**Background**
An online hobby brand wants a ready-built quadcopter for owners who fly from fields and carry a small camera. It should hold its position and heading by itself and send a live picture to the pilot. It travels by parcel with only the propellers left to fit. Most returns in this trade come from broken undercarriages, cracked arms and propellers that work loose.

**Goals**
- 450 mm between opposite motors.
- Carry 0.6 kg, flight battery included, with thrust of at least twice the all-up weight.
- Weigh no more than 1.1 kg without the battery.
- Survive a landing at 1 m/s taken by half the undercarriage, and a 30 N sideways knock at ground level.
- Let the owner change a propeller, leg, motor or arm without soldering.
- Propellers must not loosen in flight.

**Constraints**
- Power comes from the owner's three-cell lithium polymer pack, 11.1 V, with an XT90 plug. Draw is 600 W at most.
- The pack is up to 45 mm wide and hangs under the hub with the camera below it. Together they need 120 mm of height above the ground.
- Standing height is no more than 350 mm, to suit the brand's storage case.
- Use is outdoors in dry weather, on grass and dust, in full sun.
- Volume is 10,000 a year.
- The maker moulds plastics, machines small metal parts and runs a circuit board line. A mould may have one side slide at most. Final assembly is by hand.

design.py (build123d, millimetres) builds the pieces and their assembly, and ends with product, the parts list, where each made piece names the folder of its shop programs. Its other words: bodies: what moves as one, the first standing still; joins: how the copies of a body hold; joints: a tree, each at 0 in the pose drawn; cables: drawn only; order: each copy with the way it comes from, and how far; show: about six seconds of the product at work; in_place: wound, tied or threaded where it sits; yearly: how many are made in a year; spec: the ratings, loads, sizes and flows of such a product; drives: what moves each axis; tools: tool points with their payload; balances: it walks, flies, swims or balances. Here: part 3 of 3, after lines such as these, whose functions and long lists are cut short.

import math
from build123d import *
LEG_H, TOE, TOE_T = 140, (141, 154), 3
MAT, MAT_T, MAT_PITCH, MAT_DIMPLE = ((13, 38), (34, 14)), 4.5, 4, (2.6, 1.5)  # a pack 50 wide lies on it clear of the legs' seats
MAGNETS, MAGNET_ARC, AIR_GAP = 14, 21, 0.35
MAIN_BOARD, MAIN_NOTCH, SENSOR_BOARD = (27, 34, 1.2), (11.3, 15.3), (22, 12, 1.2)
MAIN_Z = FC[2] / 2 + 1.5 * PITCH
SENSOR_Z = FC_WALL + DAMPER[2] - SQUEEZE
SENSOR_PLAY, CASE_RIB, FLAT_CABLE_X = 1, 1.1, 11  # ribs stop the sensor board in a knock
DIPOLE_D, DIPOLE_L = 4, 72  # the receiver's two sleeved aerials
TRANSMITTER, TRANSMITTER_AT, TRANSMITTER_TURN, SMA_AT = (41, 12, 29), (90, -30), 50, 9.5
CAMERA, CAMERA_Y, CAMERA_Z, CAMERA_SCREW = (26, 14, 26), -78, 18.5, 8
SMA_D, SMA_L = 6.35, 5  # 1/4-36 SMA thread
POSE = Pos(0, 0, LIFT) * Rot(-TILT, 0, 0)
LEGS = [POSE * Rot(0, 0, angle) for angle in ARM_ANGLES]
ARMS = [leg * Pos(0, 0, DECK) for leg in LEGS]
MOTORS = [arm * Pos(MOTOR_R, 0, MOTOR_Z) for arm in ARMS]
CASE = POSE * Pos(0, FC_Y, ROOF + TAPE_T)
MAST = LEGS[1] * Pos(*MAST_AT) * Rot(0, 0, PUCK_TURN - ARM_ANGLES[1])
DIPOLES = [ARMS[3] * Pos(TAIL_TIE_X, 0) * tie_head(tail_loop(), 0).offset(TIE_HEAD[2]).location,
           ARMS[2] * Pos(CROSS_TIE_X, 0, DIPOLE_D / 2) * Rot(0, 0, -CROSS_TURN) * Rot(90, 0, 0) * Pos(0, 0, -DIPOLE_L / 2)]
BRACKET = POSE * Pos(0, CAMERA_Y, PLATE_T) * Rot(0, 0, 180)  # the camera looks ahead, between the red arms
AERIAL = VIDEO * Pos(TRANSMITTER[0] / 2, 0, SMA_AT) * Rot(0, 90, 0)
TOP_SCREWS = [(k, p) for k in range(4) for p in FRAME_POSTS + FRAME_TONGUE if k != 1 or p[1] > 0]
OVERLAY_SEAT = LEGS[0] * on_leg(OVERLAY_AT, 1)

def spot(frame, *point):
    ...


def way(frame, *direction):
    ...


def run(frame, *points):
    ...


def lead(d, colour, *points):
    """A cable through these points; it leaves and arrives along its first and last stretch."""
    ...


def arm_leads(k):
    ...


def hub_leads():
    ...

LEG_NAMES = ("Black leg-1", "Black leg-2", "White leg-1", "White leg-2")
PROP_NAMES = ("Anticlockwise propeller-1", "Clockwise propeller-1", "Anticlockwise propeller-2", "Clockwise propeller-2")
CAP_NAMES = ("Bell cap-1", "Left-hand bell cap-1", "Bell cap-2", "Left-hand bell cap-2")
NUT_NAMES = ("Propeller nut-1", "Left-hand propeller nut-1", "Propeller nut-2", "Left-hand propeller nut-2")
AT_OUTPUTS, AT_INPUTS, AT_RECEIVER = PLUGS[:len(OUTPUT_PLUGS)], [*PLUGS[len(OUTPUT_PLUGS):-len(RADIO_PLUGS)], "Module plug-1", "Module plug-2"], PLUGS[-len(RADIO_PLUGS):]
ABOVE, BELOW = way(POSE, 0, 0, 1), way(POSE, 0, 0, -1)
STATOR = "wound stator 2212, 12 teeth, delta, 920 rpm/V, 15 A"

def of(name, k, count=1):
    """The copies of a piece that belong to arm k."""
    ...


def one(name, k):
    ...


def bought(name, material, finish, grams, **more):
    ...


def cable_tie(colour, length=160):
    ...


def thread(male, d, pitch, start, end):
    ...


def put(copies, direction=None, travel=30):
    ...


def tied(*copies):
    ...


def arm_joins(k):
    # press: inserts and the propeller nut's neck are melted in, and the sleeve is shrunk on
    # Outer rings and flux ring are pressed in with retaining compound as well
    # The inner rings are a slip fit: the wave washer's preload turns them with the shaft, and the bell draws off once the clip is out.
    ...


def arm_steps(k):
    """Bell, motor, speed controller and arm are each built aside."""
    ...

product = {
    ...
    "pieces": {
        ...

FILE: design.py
        "Stator winding": bought(STATOR, "copper", "copper", 7),
        "Magnet": bought("neodymium arc magnet N42SH 12 x 4.4 x 1.3", "neodymium", "nickel", 0.51),
        "High-side transistor": bought("P-channel MOSFET Si7141DP, 20 V 60 A, 5 x 6", "epoxy", "black plastic", 0.1),
        "Low-side transistor": bought("N-channel MOSFET BSC028N06LS3, 60 V 100 A, 5 x 6", "epoxy", "black plastic", 0.1),
        "Capacitor": bought("electrolytic capacitor 330 uF 25 V, 8 x 10", "aluminium", "dark blue plastic", 1),
        "Shrink sleeve": bought("heat-shrink sleeve, 30 flat x 60", "PVC", "#202022 plastic", 1.6, flexible=True),
        "Bullet connector": bought("bullet connector pair 3.5 mm, 40 A, sleeved", "brass", "#23407e plastic", 1.3),
        "Battery plug": bought("XT90 battery plug, male, 11.1 V 90 A", "PA6", "#c98f3e plastic", 8),
        "Battery fuse": bought("surface-mount fuse 70 A, 32 V, breaks 1.5 kA, 11 x 5 x 4", "ceramic", "white plastic", 0.8),
        "Battery strap": bought("hook-and-loop battery strap 20 x 250", "fabric", "black fabric", 4, flexible=True),
        "Pin block": bought("right-angle pin header 3 x 9, 2.54 mm, through-hole, 3 A", "PA6", "dark grey plastic", 2.2),
        "Module plug": bought("moulded plug 2 x 3, 2.54 mm, 3 A", "PA6", "#8b8d8f plastic", 1.3),
        "Power socket": bought("keyed socket JST B2B-PH-SM4-TB, 2 pins, 2 A", "PA6", "#e6e2d6 plastic", 0.3),
        "Power plug": bought("keyed plug JST PHR-2, 2 pins, 2 A", "PA6", "white plastic", 0.15),
        "Servo plug": bought("servo plug, 3 pins, 2.54 mm, 3 A", "PA6", "black plastic", 0.4),
        "Controller tape": bought("double-sided foam tape 29 x 36 x 3", "foam", "dark grey foam", 0.6),
        "Receiver tape": bought("double-sided foam tape 11 x 30 x 3", "foam", "dark grey foam", 0.2),
        "Mast tape": bought("insulating tape 19 mm", "PVC", "#4f86c0 plastic", 0.3, flexible=True),
        "Patch aerial": bought("ceramic GPS patch aerial 25 x 25 x 4", "ceramic", "#c8a888 plastic", 9),
        "Power module": bought("power module, 7.4 to 26 V in, 5 V 3 A out", "ABS", "dark grey plastic", 22),
        "Receiver": bought("radio receiver 2.4 GHz, 10 channels, 5 V 0.1 A", "ABS", "#22262a plastic", 19),
        "Receiver aerial": bought("sleeved dipole aerial 2.4 GHz, 4 x 72", "PVC", "#26262a plastic", 1),
        "Video regulator": bought("step-up/down regulator, 12 V 2 A out", "PVC", "black plastic", 11),
        "Voltage sensor": bought("telemetry voltage sensor, 5 V 0.02 A", "ABS", "#2a2f38 plastic", 6),
        "Status lamp": bought("LED status lamp with USB-to-serial port, 5 V 0.3 A", "ABS", "#b8503c plastic", 9),
        "Overlay board": bought("video overlay module, 12 V 0.1 A, sleeved", "PVC", "#b8b8ae plastic", 6),
        "Video transmitter": bought("video transmitter 5.8 GHz, 12 V 0.3 A, sleeved", "PVC", "#6f7674 plastic", 20,
                                    threads=[thread(True, SMA_D, 0.7, (TRANSMITTER[0] / 2, 0, SMA_AT), (TRANSMITTER[0] / 2 + SMA_L, 0, SMA_AT))]),
        "Video aerial": bought("stick aerial 5.8 GHz, SMA", "ABS", "#26262a plastic", 9, threads=[thread(False, SMA_D, 0.7, (0, 0, 0), (0, 0, SMA_L + 1))]),
        "Camera": bought("video camera 26 x 26, 12 V 0.07 A", "ABS", "dark grey plastic", 12,
                         threads=[thread(False, 2, 0.4, (s * CAMERA[0] / 2, 0, 0), (s * (CAMERA[0] / 2 - 5), 0, 0)) for s in (1, -1)]),
        **{name: cable_tie("black") for name in ("Speed controller tie", "Bundle tie", "Regulator tie", "Aerial tie", "Lead tie",
                                                 "Lamp bundle tie", "Lamp lead tie", "Lamp root tie", "Cross tie")},
        "Tail tie": cable_tie("black", 200),
        "Controller tie": cable_tie("black", 200),
        "Red bundle tie": cable_tie("#a8323a"), "Red root tie": cable_tie("#a8323a"), "Overlay tie": cable_tie("white"),
    },
    "bodies": {"frame": [], **{f"rotor {k + 1}": [*(one(n, k) for n in ("Motor shaft", "Flux ring", "Set screw", "Shaft clip", "Shim", "Wave washer")), CAP_NAMES[k], PROP_NAMES[k], NUT_NAMES[k],
                                                  *of("Magnet", k, MAGNETS), *of("Bearing inner ring", k, 2)] for k in range(4)}},
    # Machine screws are set with thread locker. Bells are balanced with putty and propellers by scraping, to 0.2 g mm
    "joins": [
        *(join for k in range(4) for join in arm_joins(k)),
        # plugs hold by their sprung contacts
        *([plug, socket, "press"] for plugs, socket in ((AT_OUTPUTS, "Pin block-1"), (AT_INPUTS, "Pin block-2"), (AT_RECEIVER, "Receiver-1")) for plug in plugs),
        *([one("Power plug", k), one("Power socket", k), "press"] for k in range(2)),
        ["Receiver aerial-1", "Tail tie-1", "press"],  # shrunk on
        ["Battery fuse-1", "Lower plate-1", "solder"],
        # the puck's board and dome are glued in, and it is changed as a whole; units, pads and weight stick by double-sided tape, drawn only where it is thick
        *([f"{a}-1", f"{b}-1", "glue"] for a, b in (
            ("Battery pad", "Lower plate"), ("Controller tape", "Upper plate"), ("Controller bottom", "Controller tape"), ("Receiver tape", "Upper plate"),
            ("Receiver", "Receiver tape"), ("Power module", "Upper plate"), ("Voltage sensor", "Black arm"), ("Status lamp", "Red arm"),
            ("Mast tape", "Mast rod"), ("Puck bottom", "Mast head"), ("Puck board", "Puck bottom"), ("Puck top", "Puck bottom"), ("Patch aerial", "Puck board"),
            ("Damping pad", "Controller bottom"), ("Sensor board", "Damping pad"), ("Sensor weight", "Sensor board"))),
        ["Damping pad-2", "Sensor weight-1", "glue"], ["Damping pad-2", "Main board-1", "glue"], ["Video transmitter-1", "Black leg-2", "glue"],
        *([one(part, k), board, "solder"] for part, board in (("Pin block", "Main board-1"), ("Power socket", "Lower plate-1")) for k in range(2)),
        *([a, b, "tie"] for a, b in (
            ("Battery strap-1", "Lower plate-1"), ("Lead tie-1", "Lower plate-1"), ("Lead tie-2", "Lower plate-1"), ("Red root tie-1", "Black arm-2"), ("Controller tie-1", "Controller top-1"),
            ("Controller tie-1", "Power module-1"), ("Aerial tie-1", "Black leg-2"), ("Aerial tie-1", "Video aerial-1"), ("Overlay tie-1", "Black leg-1"), ("Overlay tie-1", "Overlay board-1"),
            ("Lamp root tie-1", "Red arm-1"), ("Tail tie-1", "Black arm-2"), ("Cross tie-1", "Black arm-1"), ("Cross tie-1", "Receiver aerial-2"),
            *((tie, held) for tie in of("Regulator tie", 0, 2) for held in ("Video regulator-1", "Upper plate-1")))),
    ],
    "joints": [{"name": f"propeller {k + 1}", "type": "hinge", "on": "frame", "moves": f"rotor {k + 1}", "at": [round(v, 4) for v in MOTORS[k].position], "axis": ABOVE} for k in range(4)],
    # 920 rpm/V is 0.0104 N m per ampere: 10 A rated, 13.5 A peak, up to 8,000 rpm under load
    "drives": [{"joint": f"propeller {k + 1}", "by": [one("Stator stack", k), one("Flux ring", k)], "rated": 0.1, "peak": 0.14, "speed": 48000} for k in range(4)],
    "tools": [{"on": "Battery pad-1", "at": [round(v, 2) for v in spot(POSE, 0, 0, -MAT_T)], "payload_kg": 0.6}],
    "balances": True,
    # Rails: a 3-cell flight battery, not fitted, 11.1 V 54 A peak, by the XT90 plug and 12 AWG leads to the lower plate (plus above, minus below).
    #        A 70 A fuse on the lower plate sits between the plus lead and the plus face. There is no switch: the controller lands at low voltage, the pilot can stop the rotors
    #        by radio, and pulling the plug cuts the power. The controller caps the throttle to keep the whole draw within 600 W.
    #        5 V 3 A from the power module to the flight controller, which feeds receiver, puck and lamp.
    #        12 V 2 A from the video regulator to transmitter and camera, and on through the camera's video lead to the overlay board.
    #        Module and regulator draw 1.5 and 0.6 A at most, each by a keyed plug at the lower plate's side, so that the deck lifts off.
    # Motors 1 to 4, 13.5 A peak: each from its 20 A speed controller by three 20 AWG leads and bullets; the controller takes a 16 AWG pair
    #        from the lower plate and a pulse lead from the pin block at +y. There are no brakes or encoders: the idle phase gives the position.
    # Sensors: gyro and accelerometer by the flat cable, barometer on the main board, compass and satellite receiver by the puck's serial lead,
    #        five stick channels by servo leads, battery voltage by the power module and the telemetry sensor; camera by overlay board to transmitter.
    # Serial lines: to the lamp, whose USB socket is the port for settings and firmware, and to the overlay board with flight data.
    "cables": [*(cable for k in range(4) for cable in arm_leads(k)), *hub_leads(),
               lead(0.3, "orange", *run(CASE, (SENSOR_BOARD[0] / 2, 0, SENSOR_Z), (SENSOR_BOARD[0] / 2 + 0.5, 0, SENSOR_Z), (FLAT_CABLE_X + 2.5, 0, 8), (FLAT_CABLE_X, 0, MAIN_Z - 1), (FLAT_CABLE_X, 0, MAIN_Z)))],
    "order": [
        *(step for k in range(4) for step in arm_steps(k)),
        {"group": "sensor stack", "steps": [put("Main board-1"), put(of("Pin block", 0, 2), BELOW), put("Damping pad-2", BELOW), put("Sensor weight-1", BELOW),
                                            put("Sensor board-1", BELOW), put("Damping pad-1", BELOW)]},
        {"group": "flight controller", "steps": [put("Controller bottom-1"), put("@sensor stack", ABOVE), put("Controller top-1", ABOVE),
                                                 put(of("Case screw", 0, 4), BELOW), put("Controller tape-1", BELOW)]},
        {"group": "puck", "steps": [put("Puck bottom-1"), put("Puck board-1", ABOVE), put("Patch aerial-1", ABOVE), put("Puck top-1", ABOVE), put("Mast head-1", BELOW)]},
        {"group": "deck", "steps": [put("Upper plate-1"), put("Power module-1", BELOW)]},
        *({"group": f"propeller set {k + 1}", "steps": [put(PROP_NAMES[k]), put(NUT_NAMES[k], ABOVE)]} for k in range(4)),
        put("Lower plate-1"), put(of("Power socket", 0, 2), ABOVE), put("Battery fuse-1", ABOVE), put("Battery plug-1", BELOW), tied(*of("Lead tie", 0, 2)),
        put("Camera bracket-1", ABOVE), put(of("Bracket screw", 0, 2), BELOW), put(of("Bracket nut", 0, 2), ABOVE), put("Camera-1", ABOVE, 40),
        put("Camera screw-1", way(BRACKET, 1, 0, 0)), put("Camera screw-2", way(BRACKET, -1, 0, 0)),
        *(step for k in range(4) for step in (put(f"@arm {k + 1}", ABOVE, 70), put(LEG_NAMES[k], BELOW), put(of("Leg screw", k, 2), BELOW))),
        put("Battery pad-1", BELOW), tied("Battery strap-1"),  # once all leads are soldered
        put("@deck", ABOVE), put(of("Frame screw", 0, len(TOP_SCREWS)), ABOVE), put("Mast foot-1", ABOVE), put(of("Mast screw", 0, 2), ABOVE),
        put("Mast rod-1", ABOVE), put("Mast set screw-1", way(MAST, 1, 0, 0), 15),
        put("@flight controller", ABOVE), tied("Controller tie-1"), *(put(plug, way(POSE, 0, 1, 0), 15) for plug in AT_OUTPUTS),
        *(put(plug, way(POSE, 0, -1, 0), 15) for plug in AT_INPUTS), put("Receiver tape-1", ABOVE), put("Receiver-1", ABOVE),
        *(put(plug, way(POSE, 0, -1, 0), 15) for plug in AT_RECEIVER), put("Video regulator-1", ABOVE), tied(*of("Regulator tie", 0, 2)),
        {"put": of("Power plug", 0, 2), "path": [[8 * v for v in ABOVE], [30 * v for v in way(POSE, 1, 0, 0)]]},
        tied("Tail tie-1"), put("Receiver aerial-1", way(DIPOLES[0], 0, 0, 1), DIPOLE_L + 5), put("Receiver aerial-2", ABOVE), tied("Cross tie-1"),
        put("Voltage sensor-1", ABOVE), tied("Red root tie-1", "Lamp root tie-1"),
        put("@puck", ABOVE), put("Mast set screw-2", way(MAST, 1, 0, 0), 15), {"put": ["Mast tape-1"], "in_place": "wound"},
        put("Status lamp-1", way(ARMS[0], 0, 1, 0)), put("Overlay board-1", way(OVERLAY_SEAT, 1, 0, 0.2), 70), tied("Overlay tie-1"),
        put("Video transmitter-1", way(ARMS[1], 0, -1, 0)), put("Video aerial-1", way(AERIAL, 0, 0, 1)), tied("Aerial tie-1"),
        *(put(f"@propeller set {k + 1}", ABOVE) for k in range(4)),
    ],
    "show": [{"move": {f"propeller {k + 1}": (-1) ** k * turns * 360 for k in range(4)}, "seconds": 2, "steady": True} for turns in (1, 4, 10)],
    # loads: full thrust on each motor, a knock from the side on a toe, and a landing at 1 m/s on two legs with 1.55 kg
    "spec": {"grams": 987, "volts": 11.1, "watts": 600,
             "loads": [{"on": one("Motor base", k), "newtons": 8.5, "way": ABOVE, "at": [round(v, 1) for v in MOTORS[k].position]} for k in range(4)]
             + [{"on": LEG_NAMES[k], "newtons": newtons, "way": push, "at": [round(v, 1) for v in spot(LEGS[k], sum(TOE) / 2, 0, -LEG_H)]}
                for k, newtons, push in ((2, 30, way(LEGS[2], 0, 1, 0)), (3, 96, ABOVE))]},
}
